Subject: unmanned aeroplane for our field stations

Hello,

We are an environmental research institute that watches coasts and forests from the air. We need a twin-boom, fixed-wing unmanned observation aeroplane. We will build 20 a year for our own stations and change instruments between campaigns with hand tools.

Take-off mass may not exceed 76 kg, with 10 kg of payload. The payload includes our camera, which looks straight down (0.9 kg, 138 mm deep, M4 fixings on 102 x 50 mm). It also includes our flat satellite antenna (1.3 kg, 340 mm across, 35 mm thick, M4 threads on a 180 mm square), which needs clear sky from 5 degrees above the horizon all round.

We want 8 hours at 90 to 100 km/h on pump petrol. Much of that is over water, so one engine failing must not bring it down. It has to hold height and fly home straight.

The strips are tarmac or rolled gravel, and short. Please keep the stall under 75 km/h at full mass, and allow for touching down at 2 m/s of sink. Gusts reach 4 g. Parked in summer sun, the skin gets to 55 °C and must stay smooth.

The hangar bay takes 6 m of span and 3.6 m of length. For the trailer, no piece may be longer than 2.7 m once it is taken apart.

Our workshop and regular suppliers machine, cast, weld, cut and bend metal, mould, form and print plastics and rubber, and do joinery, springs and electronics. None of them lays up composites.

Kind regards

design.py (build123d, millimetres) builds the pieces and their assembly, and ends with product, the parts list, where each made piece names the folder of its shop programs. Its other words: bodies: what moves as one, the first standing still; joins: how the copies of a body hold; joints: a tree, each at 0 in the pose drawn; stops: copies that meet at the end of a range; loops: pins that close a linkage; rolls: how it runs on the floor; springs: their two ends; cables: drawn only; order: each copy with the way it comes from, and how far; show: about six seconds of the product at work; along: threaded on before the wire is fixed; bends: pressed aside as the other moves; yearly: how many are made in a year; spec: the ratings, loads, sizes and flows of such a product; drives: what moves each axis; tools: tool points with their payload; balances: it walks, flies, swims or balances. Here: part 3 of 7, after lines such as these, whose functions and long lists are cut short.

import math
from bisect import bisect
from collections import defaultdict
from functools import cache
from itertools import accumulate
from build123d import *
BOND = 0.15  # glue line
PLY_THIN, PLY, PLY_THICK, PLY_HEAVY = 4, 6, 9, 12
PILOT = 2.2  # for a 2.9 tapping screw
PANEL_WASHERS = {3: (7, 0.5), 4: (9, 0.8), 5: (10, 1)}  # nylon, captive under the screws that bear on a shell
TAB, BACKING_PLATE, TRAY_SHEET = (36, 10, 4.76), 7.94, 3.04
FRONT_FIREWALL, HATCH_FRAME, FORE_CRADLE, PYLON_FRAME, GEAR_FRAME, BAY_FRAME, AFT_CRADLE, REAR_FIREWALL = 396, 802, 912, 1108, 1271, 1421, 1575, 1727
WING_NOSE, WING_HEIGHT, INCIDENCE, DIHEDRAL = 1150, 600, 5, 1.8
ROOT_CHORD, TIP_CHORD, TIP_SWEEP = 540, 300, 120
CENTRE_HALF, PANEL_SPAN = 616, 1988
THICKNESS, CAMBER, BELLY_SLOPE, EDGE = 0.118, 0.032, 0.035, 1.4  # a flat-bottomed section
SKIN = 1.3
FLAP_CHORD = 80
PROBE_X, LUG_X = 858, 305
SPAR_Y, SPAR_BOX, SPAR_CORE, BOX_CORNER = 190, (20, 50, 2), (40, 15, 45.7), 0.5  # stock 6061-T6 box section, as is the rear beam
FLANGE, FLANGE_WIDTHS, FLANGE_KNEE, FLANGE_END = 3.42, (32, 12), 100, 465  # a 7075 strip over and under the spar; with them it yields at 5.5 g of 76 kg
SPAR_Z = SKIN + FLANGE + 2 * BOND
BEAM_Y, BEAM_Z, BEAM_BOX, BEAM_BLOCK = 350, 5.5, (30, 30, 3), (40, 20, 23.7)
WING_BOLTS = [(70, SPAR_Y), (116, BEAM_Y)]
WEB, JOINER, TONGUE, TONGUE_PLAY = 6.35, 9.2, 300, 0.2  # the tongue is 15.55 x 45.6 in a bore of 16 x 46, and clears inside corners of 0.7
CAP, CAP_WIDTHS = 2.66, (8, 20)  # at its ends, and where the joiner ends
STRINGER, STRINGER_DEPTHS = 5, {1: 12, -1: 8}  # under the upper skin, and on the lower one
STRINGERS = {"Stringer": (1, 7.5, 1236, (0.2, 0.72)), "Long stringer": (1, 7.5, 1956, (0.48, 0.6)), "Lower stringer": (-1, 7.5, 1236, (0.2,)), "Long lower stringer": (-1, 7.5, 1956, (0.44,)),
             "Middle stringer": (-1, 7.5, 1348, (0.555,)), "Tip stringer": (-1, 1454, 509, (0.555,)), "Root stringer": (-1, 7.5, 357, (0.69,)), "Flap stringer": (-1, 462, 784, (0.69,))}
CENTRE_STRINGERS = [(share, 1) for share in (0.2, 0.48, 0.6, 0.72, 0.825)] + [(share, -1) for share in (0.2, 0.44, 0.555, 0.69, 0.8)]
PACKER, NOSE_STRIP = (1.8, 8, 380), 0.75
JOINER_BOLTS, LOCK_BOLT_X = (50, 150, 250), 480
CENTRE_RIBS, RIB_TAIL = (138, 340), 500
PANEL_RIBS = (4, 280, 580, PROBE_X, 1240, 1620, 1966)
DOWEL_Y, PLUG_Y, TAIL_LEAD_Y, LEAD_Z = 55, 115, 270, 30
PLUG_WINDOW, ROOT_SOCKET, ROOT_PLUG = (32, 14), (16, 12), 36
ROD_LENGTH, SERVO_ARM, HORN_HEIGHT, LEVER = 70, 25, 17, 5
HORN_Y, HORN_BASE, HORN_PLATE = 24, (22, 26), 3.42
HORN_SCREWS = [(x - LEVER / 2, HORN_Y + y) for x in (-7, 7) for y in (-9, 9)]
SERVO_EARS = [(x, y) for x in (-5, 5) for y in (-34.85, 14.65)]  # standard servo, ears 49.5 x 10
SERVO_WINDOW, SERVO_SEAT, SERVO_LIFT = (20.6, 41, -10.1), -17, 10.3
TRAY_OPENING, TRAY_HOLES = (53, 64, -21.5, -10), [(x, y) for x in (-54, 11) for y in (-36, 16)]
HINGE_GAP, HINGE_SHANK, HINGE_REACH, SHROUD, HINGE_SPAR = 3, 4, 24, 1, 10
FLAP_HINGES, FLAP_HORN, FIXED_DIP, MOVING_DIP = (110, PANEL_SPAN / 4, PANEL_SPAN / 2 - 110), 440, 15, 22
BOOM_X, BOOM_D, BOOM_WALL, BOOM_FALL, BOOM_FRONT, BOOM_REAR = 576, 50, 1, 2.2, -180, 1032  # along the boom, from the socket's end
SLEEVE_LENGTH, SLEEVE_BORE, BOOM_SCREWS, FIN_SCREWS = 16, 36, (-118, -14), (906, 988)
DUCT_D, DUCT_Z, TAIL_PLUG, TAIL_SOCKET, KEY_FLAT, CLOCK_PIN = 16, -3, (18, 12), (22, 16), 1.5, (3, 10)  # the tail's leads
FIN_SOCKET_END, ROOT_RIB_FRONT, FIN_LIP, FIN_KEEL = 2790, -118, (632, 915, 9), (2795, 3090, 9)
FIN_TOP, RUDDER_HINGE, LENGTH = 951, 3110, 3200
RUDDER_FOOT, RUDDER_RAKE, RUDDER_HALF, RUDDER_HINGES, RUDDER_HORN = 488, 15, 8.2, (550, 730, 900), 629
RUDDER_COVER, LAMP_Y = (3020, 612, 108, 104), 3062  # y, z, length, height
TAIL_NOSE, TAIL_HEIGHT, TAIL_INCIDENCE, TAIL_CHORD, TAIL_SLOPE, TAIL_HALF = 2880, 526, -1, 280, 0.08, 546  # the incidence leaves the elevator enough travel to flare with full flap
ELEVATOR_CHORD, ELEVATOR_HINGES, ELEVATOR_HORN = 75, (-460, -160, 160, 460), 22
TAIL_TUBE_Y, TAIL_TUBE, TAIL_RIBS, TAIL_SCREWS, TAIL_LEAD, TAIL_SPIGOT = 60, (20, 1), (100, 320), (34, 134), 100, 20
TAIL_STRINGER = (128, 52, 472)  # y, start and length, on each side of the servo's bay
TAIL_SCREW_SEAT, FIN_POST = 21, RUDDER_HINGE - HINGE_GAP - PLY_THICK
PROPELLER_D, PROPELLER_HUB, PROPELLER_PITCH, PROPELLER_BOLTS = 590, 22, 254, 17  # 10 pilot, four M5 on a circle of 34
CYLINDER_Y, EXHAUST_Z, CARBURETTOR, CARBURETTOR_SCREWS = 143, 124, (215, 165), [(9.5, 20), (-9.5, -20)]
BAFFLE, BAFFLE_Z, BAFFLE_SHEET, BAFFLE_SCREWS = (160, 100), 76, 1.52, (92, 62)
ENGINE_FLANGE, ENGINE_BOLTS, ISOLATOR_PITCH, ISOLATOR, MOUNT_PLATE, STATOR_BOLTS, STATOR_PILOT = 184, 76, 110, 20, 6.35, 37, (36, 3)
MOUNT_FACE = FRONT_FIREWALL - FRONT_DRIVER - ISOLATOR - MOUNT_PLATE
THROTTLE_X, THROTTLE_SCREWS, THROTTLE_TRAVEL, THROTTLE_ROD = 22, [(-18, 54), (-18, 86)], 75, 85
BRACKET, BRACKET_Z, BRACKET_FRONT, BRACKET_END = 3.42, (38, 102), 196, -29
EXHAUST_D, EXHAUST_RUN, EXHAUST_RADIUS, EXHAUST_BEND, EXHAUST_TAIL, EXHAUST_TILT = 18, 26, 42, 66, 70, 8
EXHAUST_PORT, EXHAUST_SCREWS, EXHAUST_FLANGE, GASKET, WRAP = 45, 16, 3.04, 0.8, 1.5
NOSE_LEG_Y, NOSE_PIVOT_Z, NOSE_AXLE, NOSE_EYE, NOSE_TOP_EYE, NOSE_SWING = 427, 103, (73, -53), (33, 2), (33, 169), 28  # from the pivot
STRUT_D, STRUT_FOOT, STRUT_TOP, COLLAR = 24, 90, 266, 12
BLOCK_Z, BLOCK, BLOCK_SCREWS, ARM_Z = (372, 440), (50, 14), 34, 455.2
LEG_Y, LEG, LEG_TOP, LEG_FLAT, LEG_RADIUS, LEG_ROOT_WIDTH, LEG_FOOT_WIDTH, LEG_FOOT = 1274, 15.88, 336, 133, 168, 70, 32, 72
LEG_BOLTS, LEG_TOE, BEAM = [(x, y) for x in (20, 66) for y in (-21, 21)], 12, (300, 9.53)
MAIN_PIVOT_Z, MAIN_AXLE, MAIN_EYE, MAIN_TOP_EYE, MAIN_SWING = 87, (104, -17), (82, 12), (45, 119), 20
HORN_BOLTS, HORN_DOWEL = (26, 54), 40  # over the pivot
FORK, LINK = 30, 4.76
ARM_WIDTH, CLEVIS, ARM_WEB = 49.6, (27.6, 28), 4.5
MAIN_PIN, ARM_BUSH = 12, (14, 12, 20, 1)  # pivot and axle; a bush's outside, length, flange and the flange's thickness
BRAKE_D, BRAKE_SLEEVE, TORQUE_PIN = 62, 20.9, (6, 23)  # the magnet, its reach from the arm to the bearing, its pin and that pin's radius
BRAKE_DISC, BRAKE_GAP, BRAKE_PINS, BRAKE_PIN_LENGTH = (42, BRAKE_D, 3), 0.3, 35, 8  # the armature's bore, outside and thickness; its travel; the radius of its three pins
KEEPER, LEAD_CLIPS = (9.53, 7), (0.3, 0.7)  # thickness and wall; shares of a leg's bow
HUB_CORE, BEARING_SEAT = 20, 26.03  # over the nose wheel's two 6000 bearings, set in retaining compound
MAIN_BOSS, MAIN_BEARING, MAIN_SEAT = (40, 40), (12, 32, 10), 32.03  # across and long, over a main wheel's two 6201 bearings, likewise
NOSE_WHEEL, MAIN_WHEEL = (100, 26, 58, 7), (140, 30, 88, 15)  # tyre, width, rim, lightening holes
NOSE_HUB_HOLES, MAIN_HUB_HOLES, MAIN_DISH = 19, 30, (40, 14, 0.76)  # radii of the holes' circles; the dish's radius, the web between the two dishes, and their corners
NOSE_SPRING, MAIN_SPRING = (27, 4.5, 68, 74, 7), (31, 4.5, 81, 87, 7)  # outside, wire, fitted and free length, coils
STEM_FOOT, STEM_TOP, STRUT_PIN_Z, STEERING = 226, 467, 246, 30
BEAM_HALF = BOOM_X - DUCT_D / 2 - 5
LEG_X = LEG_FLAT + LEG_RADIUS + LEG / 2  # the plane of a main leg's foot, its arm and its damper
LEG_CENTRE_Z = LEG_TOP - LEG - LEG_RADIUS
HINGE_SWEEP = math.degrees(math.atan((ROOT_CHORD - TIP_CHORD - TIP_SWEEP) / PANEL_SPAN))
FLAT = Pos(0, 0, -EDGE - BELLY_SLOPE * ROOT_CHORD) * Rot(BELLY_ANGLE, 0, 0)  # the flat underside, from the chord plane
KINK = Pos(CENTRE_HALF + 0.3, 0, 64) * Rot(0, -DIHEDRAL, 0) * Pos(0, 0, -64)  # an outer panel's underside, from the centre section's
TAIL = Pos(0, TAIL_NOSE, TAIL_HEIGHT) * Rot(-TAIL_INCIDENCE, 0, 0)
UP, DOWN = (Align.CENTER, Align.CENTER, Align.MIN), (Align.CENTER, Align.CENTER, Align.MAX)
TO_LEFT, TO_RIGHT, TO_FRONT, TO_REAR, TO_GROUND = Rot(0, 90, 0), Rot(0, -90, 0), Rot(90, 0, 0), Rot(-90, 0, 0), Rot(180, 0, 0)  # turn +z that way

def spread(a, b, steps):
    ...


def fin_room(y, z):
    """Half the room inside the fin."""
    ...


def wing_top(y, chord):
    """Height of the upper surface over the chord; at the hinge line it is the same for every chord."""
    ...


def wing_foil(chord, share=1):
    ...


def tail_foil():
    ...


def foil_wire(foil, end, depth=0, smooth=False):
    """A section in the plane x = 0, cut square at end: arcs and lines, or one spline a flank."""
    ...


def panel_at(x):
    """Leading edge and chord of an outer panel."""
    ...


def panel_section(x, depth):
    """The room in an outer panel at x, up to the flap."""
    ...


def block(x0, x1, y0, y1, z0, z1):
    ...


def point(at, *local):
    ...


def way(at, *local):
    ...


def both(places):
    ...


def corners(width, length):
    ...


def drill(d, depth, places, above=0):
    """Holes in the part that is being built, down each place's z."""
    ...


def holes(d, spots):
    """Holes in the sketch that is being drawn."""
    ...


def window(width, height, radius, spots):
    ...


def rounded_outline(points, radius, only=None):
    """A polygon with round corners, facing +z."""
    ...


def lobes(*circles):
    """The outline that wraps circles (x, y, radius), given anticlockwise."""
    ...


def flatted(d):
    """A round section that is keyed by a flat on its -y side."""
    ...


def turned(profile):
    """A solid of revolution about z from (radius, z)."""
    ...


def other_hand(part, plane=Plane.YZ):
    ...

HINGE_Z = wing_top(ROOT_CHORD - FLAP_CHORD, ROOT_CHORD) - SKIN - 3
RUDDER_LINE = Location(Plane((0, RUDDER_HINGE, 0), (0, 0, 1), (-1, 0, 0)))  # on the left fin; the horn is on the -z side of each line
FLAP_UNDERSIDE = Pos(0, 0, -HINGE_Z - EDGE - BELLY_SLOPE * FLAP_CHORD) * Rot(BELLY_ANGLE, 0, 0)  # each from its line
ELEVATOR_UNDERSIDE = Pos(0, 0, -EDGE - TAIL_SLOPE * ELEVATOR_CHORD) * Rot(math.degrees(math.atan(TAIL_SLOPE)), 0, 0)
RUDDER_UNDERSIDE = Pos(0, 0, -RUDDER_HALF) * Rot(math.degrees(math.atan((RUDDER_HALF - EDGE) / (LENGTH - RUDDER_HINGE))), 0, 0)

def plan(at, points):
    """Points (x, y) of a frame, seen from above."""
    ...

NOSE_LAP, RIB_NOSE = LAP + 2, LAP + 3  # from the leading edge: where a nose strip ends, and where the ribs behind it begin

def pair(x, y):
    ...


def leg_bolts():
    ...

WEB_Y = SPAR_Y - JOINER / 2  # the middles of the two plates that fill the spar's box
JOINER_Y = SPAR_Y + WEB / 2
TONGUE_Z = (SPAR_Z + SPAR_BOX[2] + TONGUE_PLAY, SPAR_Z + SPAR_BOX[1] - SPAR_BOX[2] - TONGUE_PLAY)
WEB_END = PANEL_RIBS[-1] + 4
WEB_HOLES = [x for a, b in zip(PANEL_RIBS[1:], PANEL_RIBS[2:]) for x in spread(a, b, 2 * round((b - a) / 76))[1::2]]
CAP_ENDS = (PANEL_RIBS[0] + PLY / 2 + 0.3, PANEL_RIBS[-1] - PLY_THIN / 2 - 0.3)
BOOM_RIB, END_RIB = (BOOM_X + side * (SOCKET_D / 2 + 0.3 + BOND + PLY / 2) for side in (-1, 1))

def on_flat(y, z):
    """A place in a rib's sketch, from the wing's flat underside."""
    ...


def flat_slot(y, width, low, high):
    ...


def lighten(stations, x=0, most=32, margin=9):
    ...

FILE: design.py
def web_edges(x):
    """Lower and upper edge of an outer panel's web, from the flat underside; a cap fills the gap from each to its skin."""
    def ends(x):
        (nose, chord), margin = panel_at(x), SKIN + CAP + 2 * BOND
        top, bottom = ([point(FLAT.inverse(), 0, y, height(y - nose)).Z for y in (WEB_Y - CAP_WIDTHS[0] / 2, WEB_Y + CAP_WIDTHS[0] / 2)] for height in wing_foil(chord))
        return max(bottom) + margin, min(top) - margin
    return [root + (tip - root) * x / WEB_END for root, tip in zip(ends(0), ends(WEB_END))]


def cap_width(x):
    (start, end), peak = CAP_ENDS, PANEL_RIBS[1]
    return CAP_WIDTHS[0] + (CAP_WIDTHS[1] - CAP_WIDTHS[0]) * min((x - start) / (peak - start), (end - x) / (end - peak))


def make_spar_cap():
    """Bonded to an edge of the web and to the skin over it."""
    edge = [(x, cap_width(x) / 2) for x in (CAP_ENDS[0], PANEL_RIBS[1], CAP_ENDS[1])]
    with BuildPart() as cap:
        with BuildSketch():
            add(rounded_outline([*edge, *((x, -y) for x, y in edge[::-1])], 0))
        extrude(amount=CAP / 2, both=True)
    return cap.part


@cache
def stringer_seat(share, side, tapered=True):
    """Inside the upper (side 1) or lower skin, at the root: x runs along the stringer and z into the wing."""
    ends = []
    for x in (0, PANEL_SPAN):
        nose, chord = panel_at(x * tapered)
        height, y = wing_foil(chord)[side < 0], share * chord
        inward = Vector(0, (height(y + 1) - height(y - 1)) / 2, -1).normalized() * side
        ends.append((Vector(x, nose + y, height(y)) + inward * (SKIN + BOND), inward))
    (root, inner), (tip, outer) = ends
    return Location(Plane(root, tip - root, (tip - root).cross(inner + outer).cross(tip - root)))


def stringer_notches(stringers, x=0, tapered=True):
    for share, side in stringers:
        seat = stringer_seat(share, side, tapered)
        (_, y, z), (_, lean, rise) = point(seat, x / way(seat, 1, 0, 0).X, 0, 0), way(seat, 0, 0, 1)
        with Locations(Pos(y, z) * Rot(0, 0, math.degrees(math.atan2(-lean, rise)))):
            Rectangle(STRINGER + 0.3, 2 * STRINGER_DEPTHS[side] + 0.2, mode=Mode.SUBTRACT)


CENTRE_SPAN = math.floor(2 * BOOM_RIB - PLY)
STRINGER_SIZES = {name: (length, STRINGER, STRINGER_DEPTHS[side]) for name, (side, _, length, _) in STRINGERS.items()}
STRINGER_SIZES |= {"Centre stringer": (CENTRE_SPAN, STRINGER, STRINGER_DEPTHS[1]), "Centre lower stringer": (CENTRE_SPAN, STRINGER, STRINGER_DEPTHS[-1]),
                   "Tail stringer": (TAIL_STRINGER[2], STRINGER, STRINGER_DEPTHS[-1])}


def make_stringer(name):
    """Bonded to a skin, which it divides into narrow fields."""
    with BuildPart() as batten:
        Box(*STRINGER_SIZES[name], align=UP)
    return batten.part


def trailing_section():
    top, bottom = wing_foil(ROOT_CHORD)
    edges = (RIB_TAIL + 0.1, RIB_TAIL + 0.1 + STRINGER)
    return [*((y, bottom(y) + SKIN + BOND) for y in edges), *((y, top(y) - SKIN - BOND - 0.03) for y in edges[::-1])]


def make_trailing_strip():
    """Behind the centre ribs, bonded to both skins."""
    return strip(trailing_section(), -CENTRE_SPAN / 2, CENTRE_SPAN / 2)


def make_spar_packer():
    """Joins the centre spar's upper flange to the skin."""
    with BuildPart() as packer:
        Box(*PACKER[::-1])
    return packer.part


def kinked(x, z):
    return tuple(point(KINK, x, 0, z))[::2]


def box_tube(size, half_length):
    width, height, wall = size
    with BuildPart() as tube:
        with BuildSketch(Plane.YZ.offset(-half_length)):
            RectangleRounded(width, height, BOX_CORNER)
            Rectangle(width - 2 * wall, height - 2 * wall, mode=Mode.SUBTRACT)
        extrude(amount=2 * half_length)
    return tube.part


def make_centre_spar():
    with BuildPart() as spar:
        add(box_tube(SPAR_BOX, CENTRE_HALF - 1))
        drill(9, SPAR_BOX[1], both([Pos(WING_BOLTS[0][0], 0, SPAR_BOX[1] / 2)]))
        drill(5.5, SPAR_BOX[2] + 1, both([Pos(LOCK_BOLT_X, JOINER_Y - SPAR_Y, -SPAR_BOX[1] / 2) * TO_GROUND]))
    return spar.part


def make_spar_flange():
    """Bonded over or under the centre spar, and clamped to it by the wing bolts."""
    wide, narrow = (width / 2 for width in FLANGE_WIDTHS)
    edge = [(-FLANGE_END, narrow), (-FLANGE_KNEE, wide), (FLANGE_KNEE, wide), (FLANGE_END, narrow)]
    with BuildPart() as flange:
        with BuildSketch():
            add(rounded_outline([*edge, *((x, -y) for x, y in edge[::-1])], 0))
            holes(9, pair(WING_BOLTS[0][0], 0))
        extrude(amount=FLANGE / 2, both=True)
    return flange.part


def make_spar_core():
    """Bonded into the spar at a wing bolt, whose squeeze it takes."""
    with BuildPart() as core:
        Box(*SPAR_CORE)
        drill(9, SPAR_CORE[2], [Pos(0, 0, SPAR_CORE[2] / 2)])
    return core.part


def make_beam_block():
    with BuildPart() as filler:
        Box(*BEAM_BLOCK)
        drill(9, BEAM_BLOCK[2], [Pos(0, 0, BEAM_BLOCK[2] / 2)])
    return filler.part


def make_rear_beam():
    with BuildPart() as beam:
        add(box_tube(BEAM_BOX, BEAM_HALF))
        drill(9, BEAM_BOX[1], both([Pos(WING_BOLTS[1][0], 0, BEAM_BOX[1] / 2)]))
    return beam.part


def make_spar_pad():
    with BuildPart() as pad:
        with BuildSketch():
            RectangleRounded(34, BEAM_BOX[0], 4)
            holes(9, [(0, 0)])
        extrude(amount=-PLY_THIN)
    return pad.part


def centre_rib_outline():
    with BuildSketch() as outline:
        add(Plane.YZ.to_local_coords(Face(foil_wire(wing_foil(ROOT_CHORD), RIB_TAIL, SKIN + BOND))))
        flat_slot(SPAR_Y, SPAR_BOX[0], SPAR_Z, SPAR_Z + SPAR_BOX[1])
    return outline.sketch


def blunt_nose(nose=0):
    """Room for the nose strip in the rib that is being drawn."""
    with Locations((nose, 0)):
        Rectangle(2 * RIB_NOSE, 100, mode=Mode.SUBTRACT)


def inner_rib_outline():
    with BuildSketch() as outline:
        add(centre_rib_outline())
        blunt_nose()
        flat_slot(BEAM_Y, BEAM_BOX[0], BEAM_Z, BEAM_Z + BEAM_BOX[1])
        lighten((DOWEL_Y, PLUG_Y + 36))
        lighten((PLUG_Y, TAIL_LEAD_Y), most=20)
    return outline.sketch


def centre_rib(part):
    """The spar and its flanges part it into a nose (part 0) and a rear."""
    with BuildPart() as rib:
        with BuildSketch(Plane.YZ.offset(-PLY / 2), mode=Mode.PRIVATE) as outline:
            add(inner_rib_outline())
            lighten([TAIL_LEAD_Y - 42])
            for edges in ((SPAR_Z - 10, SPAR_Z), (SPAR_Z + SPAR_BOX[1], SPAR_Z + SPAR_BOX[1] + 10)):
                flat_slot(SPAR_Y, FLANGE_WIDTHS[0], *edges)
            stringer_notches(CENTRE_STRINGERS, tapered=False)
        extrude(outline.sketch.faces().sort_by(Axis.Y)[part], amount=PLY, dir=(1, 0, 0))
    return rib.part


def make_centre_rib():
    return centre_rib(-1)


def make_centre_nose_rib():
    return centre_rib(0)


def make_boom_rib():
    """With the end rib, it leads a boom's moment into spar and rear beam; the stringers end on it."""
    with BuildPart() as rib:
        with BuildSketch(Plane.YZ.offset(-PLY / 2)):
            add(inner_rib_outline())
        extrude(amount=PLY)
    return rib.part


def joint_face():
    with Locations(on_flat(DOWEL_Y, LEAD_Z)):
        Circle(8.3 / 2, mode=Mode.SUBTRACT)
    with Locations(on_flat(PLUG_Y, LEAD_Z)):
        RectangleRounded(*PLUG_WINDOW, 2, mode=Mode.SUBTRACT)


def make_end_rib():
    with BuildPart() as rib:
        with BuildSketch(Plane.YZ.offset(-PLY / 2)):
            add(centre_rib_outline())
            joint_face()
        extrude(amount=PLY)
    return rib.part


def nose_hole_y(x):
    nose, chord = panel_at(x)
    return nose + 0.12 * chord


@cache
def panel_rib(number, part=-1):
    """The ribs of an outer panel, from the root. The first and the last are whole; the spar parts the others into a nose (part 0) and a rear."""
    x, thickness = PANEL_RIBS[number - 1], PLY if number == 1 else PLY_THIN
    nose, chord = panel_at(x + thickness / 2)
    spar = nose + chord - FLAP_CHORD - (HINGE_GAP + HINGE_SPAR) / math.cos(math.radians(HINGE_SWEEP)) - 0.05
    low, high = web_edges(x - thickness / 2)
    with BuildPart() as rib:
        with BuildSketch(Plane.YZ.offset(-thickness / 2), mode=Mode.PRIVATE) as outline:
            add(Plane.YZ.to_local_coords(panel_section(x + thickness / 2, SKIN + BOND)))
            with Locations((spar + 50, 0)):
                Rectangle(100, 100, mode=Mode.SUBTRACT)
            flat_slot(WEB_Y, WEB, low, high)
            if number == 1:
                flat_slot(JOINER_Y, JOINER, TONGUE_Z[0] - 0.2, TONGUE_Z[1] + 0.2)
                joint_face()
            elif number < len(PANEL_RIBS):
                blunt_nose(nose)
                for edges in ((low - 10, low), (high, high + 10)):
                    flat_slot(WEB_Y, cap_width(x) + 0.2, *edges)
                stringer_notches([(share, side) for side, start, length, shares in STRINGERS.values() if start < x < start + length for share in shares], x)
                lighten([nose_hole_y(x)], x)
                lighten([(WEB_Y + nose + STRINGERS["Long stringer"][3][0] * chord) / 2 + 2], x)
            if x == PROBE_X:
                with Locations((nose, 0)):
                    Rectangle(52, 4.2, mode=Mode.SUBTRACT)
        extrude(outline.sketch.faces().sort_by(Axis.Y)[part], amount=thickness, dir=(1, 0, 0))
    return rib.part


def make_panel_rib_1():
    return panel_rib(1)


def make_panel_rib_2():
    return panel_rib(2)


def make_panel_rib_3():
    return panel_rib(3)


def make_panel_rib_4():
    return panel_rib(4)


def make_panel_rib_5():
    return panel_rib(5)


def make_panel_rib_6():
    return panel_rib(6)


def make_panel_rib_7():
    return panel_rib(7)


def make_nose_rib_2():
    return panel_rib(2, 0)


def make_nose_rib_3():
    return panel_rib(3, 0)


def make_nose_rib_4():
    return panel_rib(4, 0)


def make_nose_rib_5():
    return panel_rib(5, 0)


def make_nose_rib_6():
    return panel_rib(6, 0)


def tongue():
    """The end that slides into the centre spar, from its upper root round to its lower one."""
    low, high = TONGUE_Z
    tip = CENTRE_HALF - TONGUE
    return [(CENTRE_HALF + 0.5, high), (tip + 8, high), (tip, high - 3), (tip, low + 3), (tip + 8, low), (CENTRE_HALF + 2, low)]


def joiner_bolts():
    return [kinked(x, sum(TONGUE_Z) / 2) for x in JOINER_BOLTS]


def make_spar_web():
    (foot, head), (low, high) = web_edges(0), web_edges(WEB_END)
    with BuildPart() as web:
        with BuildSketch(Plane.XZ.offset(-WEB / 2)):
            add(rounded_outline([*tongue(), kinked(0.2, foot), kinked(WEB_END, low), kinked(WEB_END, high), kinked(0.2, head)], 0))
            holes(5.5, joiner_bolts())
            for x in WEB_HOLES:
                low, high = web_edges(x)
                with Locations(kinked(x, (low + high) / 2)):
                    SlotOverall(54, round(0.6 * (high - low)), rotation=DIHEDRAL, mode=Mode.SUBTRACT)
        extrude(amount=WEB)
    return web.part


def make_joiner():
    (low, high), end = TONGUE_Z, JOINER_BOLTS[-1] + 25
    with BuildPart() as joiner:
        with BuildSketch(Plane.XZ.offset(-JOINER / 2)):
            add(rounded_outline([*tongue(), kinked(end, low + 8), kinked(end, high - 8)], 0))
            holes(5, joiner_bolts())
        extrude(amount=JOINER)
        for d, depth in ((5, 16), (4.2, 19)):
            drill(d, depth, [Pos(LOCK_BOLT_X, 0, low) * TO_GROUND])
    return joiner.part


def strip(section, start, end):
    """A sawn strip along x, from its corners (y, z)."""
    with BuildPart() as part:
        with BuildSketch(Plane.YZ.offset(start)):
            add(rounded_outline(section, 0))
        extrude(amount=end - start)
    return part.part


def hinge_holes(places, dip):
    """Holes for the shanks of pinned hinges; the dip is from +y."""
    drill(HINGE_SHANK + 0.1, HINGE_REACH + 1, [Pos(x, 0, 0) * Rot(-dip, 0, 0) * TO_FRONT for x in places])


def horn_holes(underside, x):
    drill(3.2, 25, [underside * Pos(x + a, y, 0) * TO_GROUND for a, y in HORN_SCREWS])


def under(underside, y):
    """Height of a control surface's underside at y."""
    return underside.position.Z + y * way(underside, 0, 1, 0).Z / way(underside, 0, 1, 0).Y


SPAR_FACES = (-HINGE_GAP - HINGE_SPAR, -HINGE_GAP)
HINGE_SPAR_HALF = PANEL_SPAN / 2 - 1
WING_HINGES = [x + start for start in (0, PANEL_SPAN / 2) for x in FLAP_HINGES]


def wing_spar_section():
    top = [min(wing_top(chord - FLAP_CHORD + y, chord) for chord in (ROOT_CHORD, TIP_CHORD)) - HINGE_Z - SKIN - BOND for y in SPAR_FACES]
    return [*((y, under(FLAP_UNDERSIDE, y) + SKIN + BOND) for y in SPAR_FACES), *zip(SPAR_FACES[::-1], top[::-1])]


def make_hinge_spar():
    with BuildPart() as spar:
        add(strip(wing_spar_section(), -HINGE_SPAR_HALF, HINGE_SPAR_HALF))
        hinge_holes([x - PANEL_SPAN / 2 for x in WING_HINGES], 180 - FIXED_DIP)
    return spar.part


def flap_section():
    top = wing_top(ROOT_CHORD - FLAP_CHORD + HINGE_GAP, ROOT_CHORD) - HINGE_Z
    return [(HINGE_GAP, top), (HINGE_GAP, -5), (11, under(FLAP_UNDERSIDE, 11)), (FLAP_CHORD, -HINGE_Z - EDGE), (FLAP_CHORD, EDGE - HINGE_Z)]


FLAP_ENDS = (HINGE_GAP, PANEL_SPAN / 2)


@cache
def make_flap_left():
    """Flap and aileron are alike; their ends lie along the airflow."""
    with BuildPart() as flap:
        add(strip(flap_section(), -20, FLAP_ENDS[1] + 20))
        for x, side in zip(FLAP_ENDS, (1, -1)):
            split(bisect_by=Plane((Pos(x, 0, 0) * Rot(0, 0, HINGE_SWEEP)) * Location(Plane.YZ)), keep=Keep.TOP if side > 0 else Keep.BOTTOM)
        hinge_holes(FLAP_HINGES, MOVING_DIP)
        horn_holes(FLAP_UNDERSIDE, FLAP_HORN)
    return flap.part


def make_flap_right():
    return other_hand(make_flap_left())


@cache
def make_servo_tray_left():
    width, length, x, y = TRAY_OPENING
    with BuildPart() as tray:
        with BuildSketch(Plane.XY.offset(-0.1)):
            with Locations((x, y)):
                RectangleRounded(width + 24, length + 10, 6)
            holes(3.4, TRAY_HOLES)
            window(LEVER + 2, 44, 2, [(-LEVER / 2, 0)])
        extrude(amount=-1.9)
        for side in (-1, 1):
            post = sorted(SERVO_WINDOW[2] + side * reach for reach in (SERVO_WINDOW[1] / 2, 30))
            add(block(SERVO_SEAT - 10, SERVO_SEAT, *post, -1, 20))
        drill(PILOT, 10, [Pos(0, 0, SERVO_LIFT) * TO_LEFT * Pos(a, b, SERVO_SEAT) for a, b in SERVO_EARS])
    return tray.part


def make_servo_tray_right():
    return other_hand(make_servo_tray_left())


def make_tray_doubler():
    width, length, x, y = TRAY_OPENING
    with BuildPart() as doubler:
        with BuildSketch():
            RectangleRounded(width + 42, length + 14, 8)
            window(width, length, 5, [(0, 0)])
            holes(PILOT, [(a - x, b - y) for a, b in TRAY_HOLES])
        extrude(amount=PLY)
    return doubler.part


# ---------------------------------------------------------------- Booms and tail

SOCKET_SCREW, FIN_SCREW_PAIR = [TO_GROUND], [TO_LEFT, TO_RIGHT]  # from the middle of a sleeve


def boom_screws():
    return [Pos(0, y, 0) * way_out for stations, ways in ((BOOM_SCREWS, SOCKET_SCREW), (FIN_SCREWS, FIN_SCREW_PAIR)) for y in stations for way_out in ways]


BULKHEAD_Y = BOOM_FRONT + 1
CLOCK_PIN_SEAT = Pos(0, BULKHEAD_Y + PLY_THICK / 2, BOOM_D / 2)  # the pin clocks the bulkhead to the screws' holes

def make_boom():
    with BuildPart() as boom:
        with BuildSketch(Plane.XZ.offset(-BOOM_FRONT)):
            Circle(BOOM_D / 2)
            Circle(BOOM_D / 2 - BOOM_WALL, mode=Mode.SUBTRACT)
        extrude(amount=BOOM_FRONT - BOOM_REAR)
        drill(5.5, 0, boom_screws(), BOOM_D)
        drill(CLOCK_PIN[0] + 0.1, 3, [CLOCK_PIN_SEAT], 1)
    return boom.part


SLEEVE_D = BOOM_D - 2 * BOOM_WALL - 0.2


def threaded_sleeve(screws):
    with BuildPart() as sleeve:
        with BuildSketch(Plane.XZ.offset(-SLEEVE_LENGTH / 2)):
            Circle(SLEEVE_D / 2)
            Circle(SLEEVE_BORE / 2, mode=Mode.SUBTRACT)
        extrude(amount=SLEEVE_LENGTH)
        chamfer([edge for edge in sleeve.edges().filter_by(GeomType.CIRCLE) if edge.radius > SLEEVE_BORE / 2 + 1], 0.5)
        drill(5, 0, screws, BOOM_D)
    return sleeve.part


def make_boom_sleeve():
    return threaded_sleeve(SOCKET_SCREW)


def make_fin_sleeve():
    return threaded_sleeve(FIN_SCREW_PAIR)


def make_boom_bulkhead():
    with BuildPart() as disc:
        with BuildSketch(Plane.XZ):
            Circle(SLEEVE_D / 2)
            add(Pos(0, DUCT_Z) * Rot(0, 0, 180) * flatted(TAIL_PLUG[0] + 0.2), mode=Mode.SUBTRACT)
        extrude(amount=-PLY_THICK)
        drill(CLOCK_PIN[0] + 0.1, CLOCK_PIN[1] + 0.3, [Pos(0, -BULKHEAD_Y, 0) * CLOCK_PIN_SEAT])
    return disc.part


def fin_outline(stations, room):
    """A plate that fills the fin: across is x, and the stations run along y."""
    edge = [(room(station), station) for station in stations]
    with BuildSketch() as outline:
        with BuildLine():
            left, right = (Spline([(side * x, y) for x, y in edge]) for side in (1, -1))
            Line(left @ 0, right @ 0)
            Line(left @ 1, right @ 1)
        make_face()
    return outline.sketch


def level_rib(front, rear, top):
    return fin_outline([front + (rear - front) * share ** 1.5 for share in spread(0, 1, 14)], lambda y: min(fin_room(y, top), fin_room(y, top - PLY)))


RUDDER_SERVO = RUDDER_LINE * Pos(RUDDER_HORN, -ROD_LENGTH, 0) * TO_LEFT
FIN_SERVO_Z = RUDDER_HORN + SERVO_SEAT
FIN_SERVO_BAY = [RUDDER_SERVO.position.Y + SERVO_WINDOW[2] + side * SERVO_WINDOW[1] / 2 for side in (-1, 1)]


def make_fin_post():
    foot, head = 492, FIN_TOP - PLY
    with BuildPart() as post:
        with BuildSketch(Plane.XZ):
            add(fin_outline([foot + (head - foot) * share ** 2 for share in spread(0, 1, 22)], lambda z: min(fin_room(FIN_POST, z), fin_room(FIN_POST + PLY_THICK, z))))
            holes(HINGE_SHANK + 0.1, [(0, z) for z in RUDDER_HINGES])
        extrude(amount=-PLY_THICK)
    return post.part


def make_fin_root_rib():
    """In the tailplane's frame: the screws that hold the tailplane pass through it."""
    rear = point(TAIL.inverse(), 0, FIN_POST, point(TAIL, 0, FIN_POST - TAIL_NOSE, -PLY_HEAVY / 2).Z).Y - 0.1
    with BuildPart() as rib:
        with BuildSketch(Plane.XY.offset(-PLY_HEAVY / 2)):
            add(fin_outline(spread(ROOT_RIB_FRONT, rear, 18), lambda y: min(fin_room(*tuple(point(TAIL, 0, y, side * PLY_HEAVY / 2))[1:]) for side in (-1, 1))))
            window(40, 16, 6, [(-16, TAIL_LEAD)])
            window(26, 124, 12, [(0, -42)])
            window(22, 36, 10, [(0, 64)])
            window(14, 52, 6, [(0, 174)])
        extrude(amount=PLY_HEAVY)
        drill(4.5, 60, [Pos(30, y, 0) * TO_LEFT for y in TAIL_SCREWS])
    return rib.part


def make_fin_servo_rib():
    with BuildPart() as rib:
        with BuildSketch():
            add(level_rib(2815, FIN_SERVO_BAY[0], FIN_SERVO_Z))
            holes(3.4, [spot for spot in plan(RUDDER_SERVO, SERVO_EARS) if spot[1] < FIN_SERVO_BAY[0]])
            holes(14, [(0, y) for y in (2880, 2925, 2970)])
        extrude(amount=-PLY)
    return rib.part


def make_fin_servo_block():
    with BuildPart() as rib:
        with BuildSketch():
            add(level_rib(FIN_SERVO_BAY[1], FIN_POST, FIN_SERVO_Z))
            holes(3.4, [spot for spot in plan(RUDDER_SERVO, SERVO_EARS) if spot[1] > FIN_SERVO_BAY[1]])
        extrude(amount=-PLY)
    return rib.part


def make_servo_nut_plate():
    """Bonded under a rib, for the rudder servo's socket screws: an angled key reaches them through the cover's opening."""
    with BuildPart() as plate:
        with BuildSketch():
            RectangleRounded(18, 8, 1)
            holes(3, pair(SERVO_EARS[-1][0], 0))
        extrude(amount=-TRAY_SHEET)
    return plate.part


def make_fin_tip_rib():
    with BuildPart() as rib:
        with BuildSketch():
            add(level_rib(3024, FIN_POST + PLY_THICK, FIN_TOP))
            holes(6.1, [(0, LAMP_Y)])
        extrude(amount=-PLY)
    return rib.part


def wedge_section(underside, chord):
    """A rudder or elevator: a bevelled nose and flat flanks."""
    lower = [(HINGE_GAP, -2.8), (9, under(underside, 9)), (chord, -EDGE)]
    return lower + [(y, -z) for y, z in lower[::-1]]


def make_rudder():
    with BuildPart() as rudder:
        add(strip(wedge_section(RUDDER_UNDERSIDE, LENGTH - RUDDER_HINGE), RUDDER_FOOT, FIN_TOP))
        split(bisect_by=Plane(Pos(RUDDER_FOOT, 0, 0) * Rot(0, 0, -RUDDER_RAKE) * Location(Plane.YZ)))
        hinge_holes(RUDDER_HINGES, 0)
        drill(4.2, 25, [Pos(RUDDER_HORN + x, y - 0.5, 12) for x, y in HORN_SCREWS])  # square and wide, so that the horn fits on either flank
    return rudder.part


ELEVATOR_HALF = TAIL_HALF - 2


def make_elevator():
    with BuildPart() as elevator:
        add(strip(wedge_section(ELEVATOR_UNDERSIDE, ELEVATOR_CHORD), -ELEVATOR_HALF, ELEVATOR_HALF))
        hinge_holes(ELEVATOR_HINGES, 0)
        horn_holes(ELEVATOR_UNDERSIDE, ELEVATOR_HORN)
    return elevator.part


# Each surface's underside, and two corners (y, z) of the flank across from it
BACKS = {"Flap": (FLAP_UNDERSIDE, flap_section()[0], flap_section()[-1]),
         **{name: (underside, *wedge_section(underside, chord)[-2:-4:-1])
            for name, underside, chord in (("Elevator", ELEVATOR_UNDERSIDE, ELEVATOR_CHORD), ("Rudder", RUDDER_UNDERSIDE, LENGTH - RUDDER_HINGE))}}


def thickness_at(kind, y):
    """Of a control surface, square to its underside."""
    underside, *flank = BACKS[kind]
    a, b = (point(underside.inverse(), 0, *corner) for corner in flank)
    return a.Z + (b.Z - a.Z) * (y - a.Y) / (b.Y - a.Y)


def back_seat(kind):
    """Where a horn's backing plate lies, from the underside."""
    here, aft = (thickness_at(kind, HORN_Y + step) for step in (0, 1))
    return Pos(-LEVER / 2, HORN_Y, here + 0.02) * Rot(math.degrees(math.atan(aft - here)), 0, 0)


def horn_plate(kind):
    """The horn's four screws go through the surface into it, at the angle of the wedge."""
    with BuildPart() as plate:
        with BuildSketch():
            RectangleRounded(HORN_BASE[0], HORN_BASE[1] + 2, 3)
        extrude(amount=HORN_PLATE)
        drill(3, 40, [back_seat(kind).inverse() * Pos(x, y, 40) for x, y in HORN_SCREWS])
    return plate.part


def make_flap_horn_plate():
    return horn_plate("Flap")


def make_elevator_horn_plate():
    return horn_plate("Elevator")


def make_rudder_horn_plate():
    return horn_plate("Rudder")


def tail_spar_section():
    lower = [(y, under(ELEVATOR_UNDERSIDE, y) + SKIN + BOND) for y in SPAR_FACES]
    return lower + [(y, -z) for y, z in lower[::-1]]


def make_tail_hinge_spar():
    with BuildPart() as spar:
        add(strip(tail_spar_section(), -TAIL_HALF, TAIL_HALF))
        hinge_holes(ELEVATOR_HINGES, 180)
    return spar.part


def make_tail_tube():
    with BuildPart() as tube:
        with BuildSketch(Plane.YZ.offset(3 - TAIL_HALF)):
            Circle(TAIL_TUBE[0] / 2)
            Circle(TAIL_TUBE[0] / 2 - TAIL_TUBE[1], mode=Mode.SUBTRACT)
        extrude(amount=2 * (TAIL_HALF - 3))
    return tube.part


def tail_stringer_seat(side):
    """Inside the upper (side 1) or lower skin; z points into the tailplane."""
    y, slope = TAIL_STRINGER[0], math.degrees(math.atan(TAIL_SLOPE))
    return Pos(0, y, side * tail_foil()[0](y)) * Rot(90 + side * (90 - slope), 0, 0) * Pos(0, 0, SKIN + BOND)


def make_tail_rib():
    with BuildPart() as rib:
        with BuildSketch(Plane.YZ.offset(-PLY_THIN / 2)):
            add(Plane.YZ.to_local_coords(Face(foil_wire(tail_foil(), TAIL_CHORD - ELEVATOR_CHORD + SPAR_FACES[0] - 0.05, SKIN + BOND))))
            blunt_nose()
            holes(TAIL_TUBE[0] + 0.2, [(TAIL_TUBE_Y, 0)])
            holes(16, [(TAIL_LEAD, 0)])
        extrude(amount=PLY_THIN)
        with Locations(*map(tail_stringer_seat, (1, -1))):
            Box(2 * PLY_THIN, STRINGER + 0.3, 2 * STRINGER_DEPTHS[-1] + 0.2, mode=Mode.SUBTRACT)
    return rib.part


# ---------------------------------------------------------------- Engine mounts and exhausts

def make_mount_plate():
    half = ISOLATOR_PITCH / 2
    with BuildPart() as plate:
        with BuildSketch(Plane.XZ):
            add(lobes((half, -half, 12), (half, half, 12), (*THROTTLE_SCREWS[1], 10), (-half, half, 12), (-half, -half, 12)))
            holes(6.6, corners(ISOLATOR_PITCH, ISOLATOR_PITCH))
            holes(5.5, corners(ENGINE_BOLTS, ENGINE_BOLTS))
            holes(4, THROTTLE_SCREWS)
            holes(26, [(0, 0), (46, 0), (-46, 0), (0, -46), (14, 50)])
        extrude(amount=-MOUNT_PLATE)
    return plate.part


STANDOFF_D, STANDOFF_LENGTH, STANDOFF_THREAD = 12, MOUNT_FACE - ENGINE_FLANGE, 14


def make_engine_standoff():
    with BuildPart() as post:
        Cylinder(STANDOFF_D / 2, STANDOFF_LENGTH, align=UP)
        chamfer(post.edges().filter_by(GeomType.CIRCLE), 0.5)
        ends = [Pos(0, 0, STANDOFF_LENGTH), TO_GROUND]
        drill(5, STANDOFF_THREAD, ends)
        drill(4.2, STANDOFF_THREAD + 3, ends)
    return post.part


THROTTLE_SERVO = Location(Plane((THROTTLE_X, CARBURETTOR[0], CARBURETTOR[1] - THROTTLE_ROD), (0, 1, 0), (1, 0, 0)))
BRACKET_X = THROTTLE_X + SERVO_SEAT


def make_throttle_bracket():
    inner, face = BRACKET_X - BRACKET, MOUNT_FACE - BRACKET
    with BuildPart() as bracket:
        with BuildSketch(Plane.XY.offset(BRACKET_Z[0])) as section:
            add(rounded_outline([(BRACKET_X, BRACKET_FRONT), (BRACKET_X, MOUNT_FACE), (BRACKET_END, MOUNT_FACE), (BRACKET_END, face), (inner, face), (inner, BRACKET_FRONT)], 2 * BRACKET, (1,)))
            fillet(section.vertices().sort_by_distance((inner, face, 0))[0], BRACKET)
        extrude(amount=BRACKET_Z[1] - BRACKET_Z[0])
        with BuildSketch(THROTTLE_SERVO):
            with Locations((0, SERVO_WINDOW[2])):
                Rectangle(*SERVO_WINDOW[:2])
        extrude(amount=SERVO_SEAT - BRACKET - 1, mode=Mode.SUBTRACT)
        drill(3, BRACKET + 1, [THROTTLE_SERVO * Pos(x, y, SERVO_SEAT) for x, y in SERVO_EARS])
        drill(4.5, BRACKET + 1, [Pos(x, MOUNT_FACE, z) * TO_REAR for x, z in THROTTLE_SCREWS])
    return bracket.part


def along_exhaust(outside, bore, bare_start=0, bare_end=0):
    with BuildPart() as tube:
        with BuildLine() as path:
            run = Line((bare_start, 0), (EXHAUST_RUN, 0))
            bend = JernArc(run @ 1, run % 1, EXHAUST_RADIUS, EXHAUST_BEND)
            PolarLine(bend @ 1, EXHAUST_TAIL - bare_end, direction=bend % 1)
        with BuildSketch(Plane.YZ.offset(bare_start)):
            Circle(outside / 2)
            Circle(bore / 2, mode=Mode.SUBTRACT)
        sweep(path=path.wire())
    return tube.part


def make_exhaust_pipe():
    return along_exhaust(EXHAUST_D, EXHAUST_D - 2)


def make_exhaust_wrap():
    return along_exhaust(EXHAUST_D + 2 * WRAP, EXHAUST_D + 0.04, 8, 14)


def exhaust_oval():
    return lobes((-EXHAUST_SCREWS, 0, 6), (0, 0, 13), (EXHAUST_SCREWS, 0, 6), (0, 0, 13))


def port_plate(bore, thickness):
    with BuildPart() as plate:
        with BuildSketch():
            add(exhaust_oval())
            holes(bore, [(0, 0)])
            holes(4.5, pair(EXHAUST_SCREWS, 0))
        extrude(amount=thickness)
    return plate.part


def make_exhaust_flange():
    return port_plate(EXHAUST_D + 0.2, EXHAUST_FLANGE)


def make_exhaust_gasket():
    return port_plate(EXHAUST_D - 2, GASKET)


def make_cylinder_baffle():
    """Closes the cowl's opening round the cylinder, so that the air goes through its fins. It slides on from the propeller's end."""
    width, length = BAFFLE
    with BuildPart() as baffle:
        with BuildSketch():
            with Locations((0, -4)):
                RectangleRounded(width, length, 16)
            window(80, 160, 16, [(0, 40)])
            window(38, 20, 6, [(0, -38)])
            holes(4.5, corners(*BAFFLE_SCREWS))
        extrude(amount=BAFFLE_SHEET)
    return baffle.part


def propeller_bolts():
    return [(PROPELLER_BOLTS * x, PROPELLER_BOLTS * y) for x, y in ((1, 0), (0, 1), (-1, 0), (0, -1))]


def make_propeller_washer():
    with BuildPart() as washer:
        with BuildSketch():
            Circle(25)
            holes(10.2, [(0, 0)])
            holes(5.5, propeller_bolts())
        extrude(amount=LINK)
    return washer.part


# ---------------------------------------------------------------- Landing gear

STEM_SHOULDER, COLLAR_TOP = BLOCK_Z[0] - 1, STRUT_TOP + COLLAR
# Radius and height: spigot in the strut, body, journal in the two bushes, seat of the steering arm
STEM = [(6.985, STEM_FOOT, COLLAR_TOP), (9, COLLAR_TOP, STEM_SHOULDER), (7.97, STEM_SHOULDER, ARM_Z), (5.985, ARM_Z, STEM_TOP)]
# Through strut, collar and arm; the collar's pin lies across, where the stem's bending is least
STEM_PINS = (Pos(0, 0, STRUT_PIN_Z) * TO_FRONT, Pos(0, 0, STRUT_TOP + COLLAR / 2) * TO_LEFT, Pos(0, 0, (ARM_Z + STEM_TOP) / 2) * TO_REAR)
BLOCK_REACH = NOSE_LEG_Y - FRONT_FIREWALL - PLY_THICK


def make_nose_stem():
    with BuildPart() as stem:
        for radius, low, high in STEM:
            with Locations((0, 0, low)):
                Cylinder(radius, high - low, align=UP)
        chamfer([stem.edges().sort_by(Axis.Z)[k] for k in (0, -1)], 0.5)
        drill(4, 15, STEM_PINS, 15)
    return stem.part


def make_nose_strut():
    with BuildPart() as strut:
        with Locations((0, 0, STRUT_FOOT)):
            Cylinder(STRUT_D / 2, STRUT_TOP - STRUT_FOOT, align=UP)
        chamfer(strut.edges().filter_by(GeomType.CIRCLE), 1)
        drill(14, STRUT_TOP - STEM_FOOT + 1, [Pos(0, 0, STRUT_TOP)])
        drill(13.5, STRUT_TOP - STEM_FOOT + 3, [Pos(0, 0, STRUT_TOP)])
        drill(14, 30, [Pos(15, 0, NOSE_PIVOT_Z) * TO_LEFT])
        drill(4, 30, [Pos(0, -15, STRUT_PIN_Z) * TO_FRONT])
    return strut.part


def make_damper_collar():
    """Its lug stands beside the damper's eye."""
    with BuildPart() as collar:
        with BuildSketch() as outline:
            Circle(14)
            with Locations((-9, (NOSE_TOP_EYE[0] + 7) / 2)):
                Rectangle(8, NOSE_TOP_EYE[0] + 7)
            fillet([v for v in outline.vertices() if 1 < v.Y < 15], 6)
            holes(14, [(0, 0)])
        extrude(amount=COLLAR)
        drill(6, 10, [Pos(-5, NOSE_TOP_EYE[0], COLLAR / 2) * TO_LEFT])
        drill(4, 15, [Pos(0, 0, COLLAR / 2) * TO_LEFT], 15)
    return collar.part


def make_steering_arm():
    with BuildPart() as arm:
        with BuildSketch():
            add(lobes((0, 0, 12), (-SERVO_ARM, 0, 5)))
            holes(12, [(0, 0)])
            holes(3, [(-SERVO_ARM, 0)])
        extrude(amount=STEM_TOP - ARM_Z)
        drill(4, 30, [Pos(0, -15, (STEM_TOP - ARM_Z) / 2) * TO_FRONT])
    return arm.part


def make_bearing_block():
    half, height = BLOCK[0] / 2, BLOCK[1]
    with BuildPart() as housing:
        with BuildSketch():
            add(lobes((2 - half, 2 - BLOCK_REACH, 2), (half - 2, 2 - BLOCK_REACH, 2), (half - 4, 14 - BLOCK_REACH, 4), (0, 0, 15), (4 - half, 14 - BLOCK_REACH, 4)))
            holes(18, [(0, 0)])
        extrude(amount=height)
        screws = both([Pos(BLOCK_SCREWS / 2, -BLOCK_REACH, height / 2) * TO_FRONT])
        drill(5, 12, screws)
        drill(4.2, 15, screws)
    return housing.part


def along(a, b, share):
    return tuple(p + (q - p) * share for p, q in zip(a, b))


def make_fork_plate():
    with BuildPart() as plate:
        with BuildSketch(Plane.YZ.offset(-LINK / 2)):
            add(lobes((0, 0, 10), (*NOSE_AXLE, 9)))
            add(lobes((0, 0, 10), (*along((0, 0), NOSE_AXLE, 0.4), 9), (*NOSE_EYE, 9)))
            holes(6.6, [(0, 0), NOSE_EYE, NOSE_AXLE])
            holes(8, [along((0, 0), NOSE_AXLE, share) for share in spread(0.2, 0.8, 4)])
        extrude(amount=LINK)
    return plate.part


ARM_HOLES, ARM_HOLE_D = [(42, -5), (60, -8)], 10
ARM_FALL = math.degrees(math.atan2(-MAIN_AXLE[1], MAIN_AXLE[0]))
TORQUE_HOLE = along(MAIN_AXLE, (0, 0), TORQUE_PIN[1] / math.hypot(*MAIN_AXLE))


def make_trailing_arm():
    """x runs aft from the pivot, y up. Each cheek takes a bush, and an end of the damper's pin; one arm serves both sides."""
    width, depth = CLEVIS
    with BuildPart() as arm:
        with BuildSketch():
            add(lobes((0, 0, 13), (*MAIN_AXLE, 12), (*MAIN_EYE, 8.5)))
            holes(ARM_BUSH[0], [(0, 0)])
            holes(MAIN_PIN, [MAIN_AXLE])
            holes(ARM_HOLE_D, ARM_HOLES)
            holes(8, [MAIN_EYE])
            holes(TORQUE_PIN[0], [TORQUE_HOLE])
        extrude(amount=ARM_WIDTH)
        with BuildSketch(Plane.XZ):  # for the leg
            with Locations((0, ARM_WIDTH / 2)):
                RectangleRounded(2 * depth, width, 1.5)
        extrude(amount=30, both=True, mode=Mode.SUBTRACT)
        with BuildSketch(Plane.YZ):  # for the damper's eye
            with Locations((ARM_WEB + 15, ARM_WIDTH / 2)):
                RectangleRounded(30, width, 1.5)
        extrude(amount=MAIN_AXLE[0] + 20, mode=Mode.SUBTRACT)
    return arm.part


def make_damper_horn():
    """One on each face of a leg's foot: they double it round the pivot, reach up between bow and spring, and hold the damper's eye between them."""
    outline = [(-13, -13), (13, -13), (14, 18), (47, 56), (34.5, 106), (58, 113), (54, 131), (30, 129), (22.5, 108), (22.5, 64), (-12, 64)]
    with BuildPart() as horn:
        with BuildSketch(Plane.YZ.offset(-LINK / 2)):
            add(rounded_outline(outline, 8))
            holes(MAIN_PIN, [(0, 0)])
            holes(6.6, [(0, z) for z in HORN_BOLTS])
            holes(8, [(0, HORN_DOWEL), MAIN_TOP_EYE])
        extrude(amount=LINK)
    return horn.part


def make_main_leg():
    """One bow for both wheels, so that their moments meet in it and not in the fuselage."""
    with BuildPart() as leg:
        with BuildSketch(Plane.XY.offset(LEG_TOP)):
            with Locations((LEG_FLAT / 2, 0)):
                Rectangle(LEG_FLAT, LEG_ROOT_WIDTH)
            holes(6.6, LEG_BOLTS)
        extrude(amount=-LEG)
        for share in spread(0, 1, 10):
            with BuildSketch(Plane(Pos(LEG_FLAT, 0, LEG_CENTRE_Z) * Rot(0, 90 * share, 0) * Pos(0, 0, LEG_RADIUS + LEG / 2) * TO_LEFT)):
                Rectangle(LEG, LEG_ROOT_WIDTH + (LEG_FOOT_WIDTH - LEG_ROOT_WIDTH) * share)
        loft()
        with BuildSketch(Plane.YZ.offset(LEG_X - LEG / 2)):
            half = LEG_FOOT_WIDTH / 2
            add(rounded_outline([(-half, LEG_FOOT), (half, LEG_FOOT), (half, LEG_CENTRE_Z), (-half, LEG_CENTRE_Z)], LEG_TOE, (0, 1)))
            holes(MAIN_PIN, [(0, MAIN_PIVOT_Z)])
            holes(6.6, [(0, MAIN_PIVOT_Z + z) for z in HORN_BOLTS])
            holes(8, [(0, MAIN_PIVOT_Z + HORN_DOWEL)])
        extrude(amount=LEG)
        drill(4, MAIN_PIVOT_Z - LEG_FOOT, [Pos(LEG_X, 0, LEG_FOOT) * TO_GROUND])  # for the set screw on the pivot
        mirror(about=Plane.YZ)
    return leg.part


KEEPER_X = BEAM[0] / 2 - 7


def keeper_screws(x, lift):
    return [Pos(x, side * (LEG_ROOT_WIDTH / 2 + lift), BEAM[1] / 2) * facing for side, facing in ((1, TO_REAR), (-1, TO_FRONT))]


def make_gear_beam():
    """Seats the bow under the rails, and carries the keepers."""
    with BuildPart() as beam:
        with BuildSketch():
            RectangleRounded(BEAM[0], LEG_ROOT_WIDTH, 2)
            window(52, 46, 10, pair(106, 0))
            window(104, 24, 10, [(0, 0)])
            holes(6.6, leg_bolts())
        extrude(amount=BEAM[1])
        screws = both(keeper_screws(KEEPER_X, 0))
        drill(5, 12, screws)
        drill(4.2, 15, screws)
    return beam.part


def make_leg_keeper():
    """A stirrup round the leg at the beam's end: it takes the wheel's drag off the bolts."""
    (thickness, wall), half = KEEPER, LEG_ROOT_WIDTH / 2 + 0.1
    floor = LEG_CENTRE_Z + math.sqrt(LEG_RADIUS ** 2 - (KEEPER_X + thickness / 2 - LEG_FLAT) ** 2) - LEG_TOP - 0.05
    with BuildPart() as keeper:
        with BuildSketch(Plane.YZ.offset(-thickness / 2)):
            add(rounded_outline([(-half - wall, floor - wall), (half + wall, floor - wall), (half + wall, BEAM[1]), (-half - wall, BEAM[1])], 3))
            with Locations((0, floor + 20)):
                Rectangle(2 * half, 40, mode=Mode.SUBTRACT)
        extrude(amount=thickness)
        drill(5.5, 0, keeper_screws(0, 0), 2 * wall)
    return keeper.part


def sleeve(outside, bore, length):
    """A turned sleeve about its middle, with broken edges."""
    with BuildPart() as part:
        Cylinder(outside / 2, length)
        chamfer(part.edges().filter_by(GeomType.CIRCLE), 0.4)
        Cylinder(bore / 2, length, mode=Mode.SUBTRACT)
    return part.part


PIN_D, BUSH, BUSH_PLAY, SPACER, BEARING_SPACER = 9.98, (14.03, 10.03), 0.4, (14, 10.2), HUB_CORE - 16
MAIN_SPACER = (16, MAIN_PIN + 0.2, MAIN_BOSS[1] - 2 * MAIN_BEARING[2])


def make_link_pin():
    return sleeve(PIN_D, 6, FORK)


def make_pivot_bush():
    return sleeve(*BUSH, FORK - BUSH_PLAY)


def make_bearing_spacer():
    return sleeve(*SPACER, BEARING_SPACER)


def make_nose_wheel_spacer():
    return sleeve(*SPACER, (FORK - HUB_CORE) / 2)


def make_axle_spacer():
    """Between the inner rings in a main hub."""
    return sleeve(*MAIN_SPACER)


AXLE_SHOULDER = 110  # half a millimetre short of the stack that it clamps


def make_main_axle():
    return make_shoulder_screw(MAIN_PIN, AXLE_SHOULDER)


def nose_hub_face():
    """One side of the hub from the rim inward, as (radius, z): rim, dish, bearing seat, shoulder."""
    _, width, rim, _ = NOSE_WHEEL
    face, core = width / 2, HUB_CORE / 2
    return [(rim / 2, face - 0.5), (rim / 2 - 0.5, face), (rim / 2 - 3, face), (rim / 2 - 4.5, core), (13.5, core), (BEARING_SEAT / 2, core - 0.5), (BEARING_SEAT / 2, core - 8), (11, core - 8)]


def main_hub_face():
    """One side of the hub as it is turned: rim, face, boss, bearing seat, shoulder."""
    (_, width, rim, _), (boss, end) = MAIN_WHEEL, (size / 2 for size in MAIN_BOSS)
    face, seat, floor = width / 2, MAIN_SEAT / 2, end - MAIN_BEARING[2]
    return [(rim / 2, face - 0.5), (rim / 2 - 0.5, face), (boss, face), (boss, end - 0.5), (boss - 0.5, end), (seat + 0.5, end), (seat, end - 0.5), (seat, floor), (seat - 2, floor)]


def round_hub(radius, count, start=0):
    return [(radius * math.sin(turn), radius * math.cos(turn)) for turn in (math.radians(start + 360 * k / count) for k in range(count))]


def both_faces(face):
    return turned(face + [(r, -z) for r, z in face[::-1]])


def make_nose_hub():
    with BuildPart() as hub:
        add(both_faces(nose_hub_face()))
        drill(NOSE_WHEEL[3], 40, [Pos(x, y, 20) for x, y in round_hub(NOSE_HUB_HOLES, 6)])
    return hub.part


def brake_pins():
    """Between the hub's holes."""
    return round_hub(BRAKE_PINS, 3)


def make_main_hub():
    """Its boss is longer than the tyre is wide, so that the bearings stand far enough apart for a side load."""
    (outside, web, corner), inside = MAIN_DISH, MAIN_BOSS[0] / 2
    with BuildPart() as hub:
        add(both_faces(main_hub_face()))
        with BuildSketch(Plane.XZ):
            with Locations(*(((inside + outside) / 2, side * (web / 2 + 10)) for side in (-1, 1))):
                RectangleRounded(outside - inside, 20, corner)
        revolve(axis=Axis.Z, mode=Mode.SUBTRACT)
        drill(MAIN_WHEEL[3], 40, [Pos(x, y, 20) for x, y in round_hub(MAIN_HUB_HOLES, 6, 30)])
        drill(3, 40, [Pos(x, y, 20) for x, y in brake_pins()])
    return hub.part


def coil(spring):
    outside, wire, length = spring[:3]
    with BuildPart() as part:
        Cylinder(outside / 2, length, align=UP)
        Cylinder(outside / 2 - wire, length, align=UP, mode=Mode.SUBTRACT)
    return part.part


def make_nose_spring():
    return coil(NOSE_SPRING)


def make_main_spring():
    return coil(MAIN_SPRING)


# ---------------------------------------------------------------- Bought pieces

HEADS = {"ISO4762": {4: (7, 4, 3), 5: (8.5, 5, 4), 6: (10, 6, 5), 8: (13, 8, 6)},  # across, high, key
         "ISO7380": {3: (5.7, 1.65, 2), 4: (7.6, 2.2, 2.5), 5: (9.5, 2.75, 3), 6: (10.5, 3.3, 4)}}
SHOULDERS = {4: (3, 7, 1.5, 7, 3, 2), 6: (5, 9.5, 2.4, 10, 4.5, 3), 8: (6, 11, 2.6, 13, 5.5, 4), 12: (10, 16, 3.8, 18, 9, 6)}  # ISO 7379: thread, its length and relief, head, height, key
LOCK_NUTS = {5: (8, 4.7, 6.2), 6: (10, 5.2, 7), 10: (16, 8.4, 11.4)}  # ISO 7040: flats, thread, height


def keyed(profile, key, depth):
    """A turned screw with a hexagon socket in its top."""
    with BuildPart() as screw:
        add(turned(profile))
        with BuildSketch(Plane.XY.offset(max(z for _, z in profile))):
            RegularPolygon(key / 2, 6, major_radius=False)
        extrude(amount=-depth, mode=Mode.SUBTRACT)
    return screw.part


def shank(d, length, top=0):
    return [(0, -length), (0.4 * d, -length), (d / 2, 0.1 * d - length), (d / 2, top)]


def make_cap_screw(d, length):
    head, height, key = HEADS["ISO4762"][d]
    return keyed([*shank(d, length), (head / 2, 0), (head / 2, 0.9 * height), (0.45 * head, height), (0, height)], key, 0.55 * height)


def make_button_screw(d, length):
    head, height, key = HEADS["ISO7380"][d]
    return keyed([*shank(d, length), (head / 2, 0), (head / 2, 0.15 * height), (0.42 * head, 0.55 * height), (0.26 * head, height), (0, height)], key, 0.6 * height)


def make_panel_screw(d, length):
    """From under its captive washer."""
    outside, height = PANEL_WASHERS[d]
    with BuildPart() as screw:
        add(Pos(0, 0, height) * make_button_screw(d, length))
        Cylinder(outside / 2, height, align=UP)
    return screw.part


def make_countersunk_screw():
    return keyed([*shank(3, 8, -1.86), (3.36, 0), (0, 0)], 2, 1.2)


def make_set_screw(length):
    return keyed([*shank(4, length), (0, 0)], 2, 2.3)


def make_shoulder_screw(d, length):
    thread, reach, relief, head, height, key = SHOULDERS[d]
    neck = [(0.39 * thread, -relief), (0.39 * thread, 0)]
    return keyed([*shank(thread, reach, -relief), *neck, (d / 2, 0), (d / 2, length), (head / 2, length), (head / 2, length + height), (0, length + height)], key, 0.6 * height)
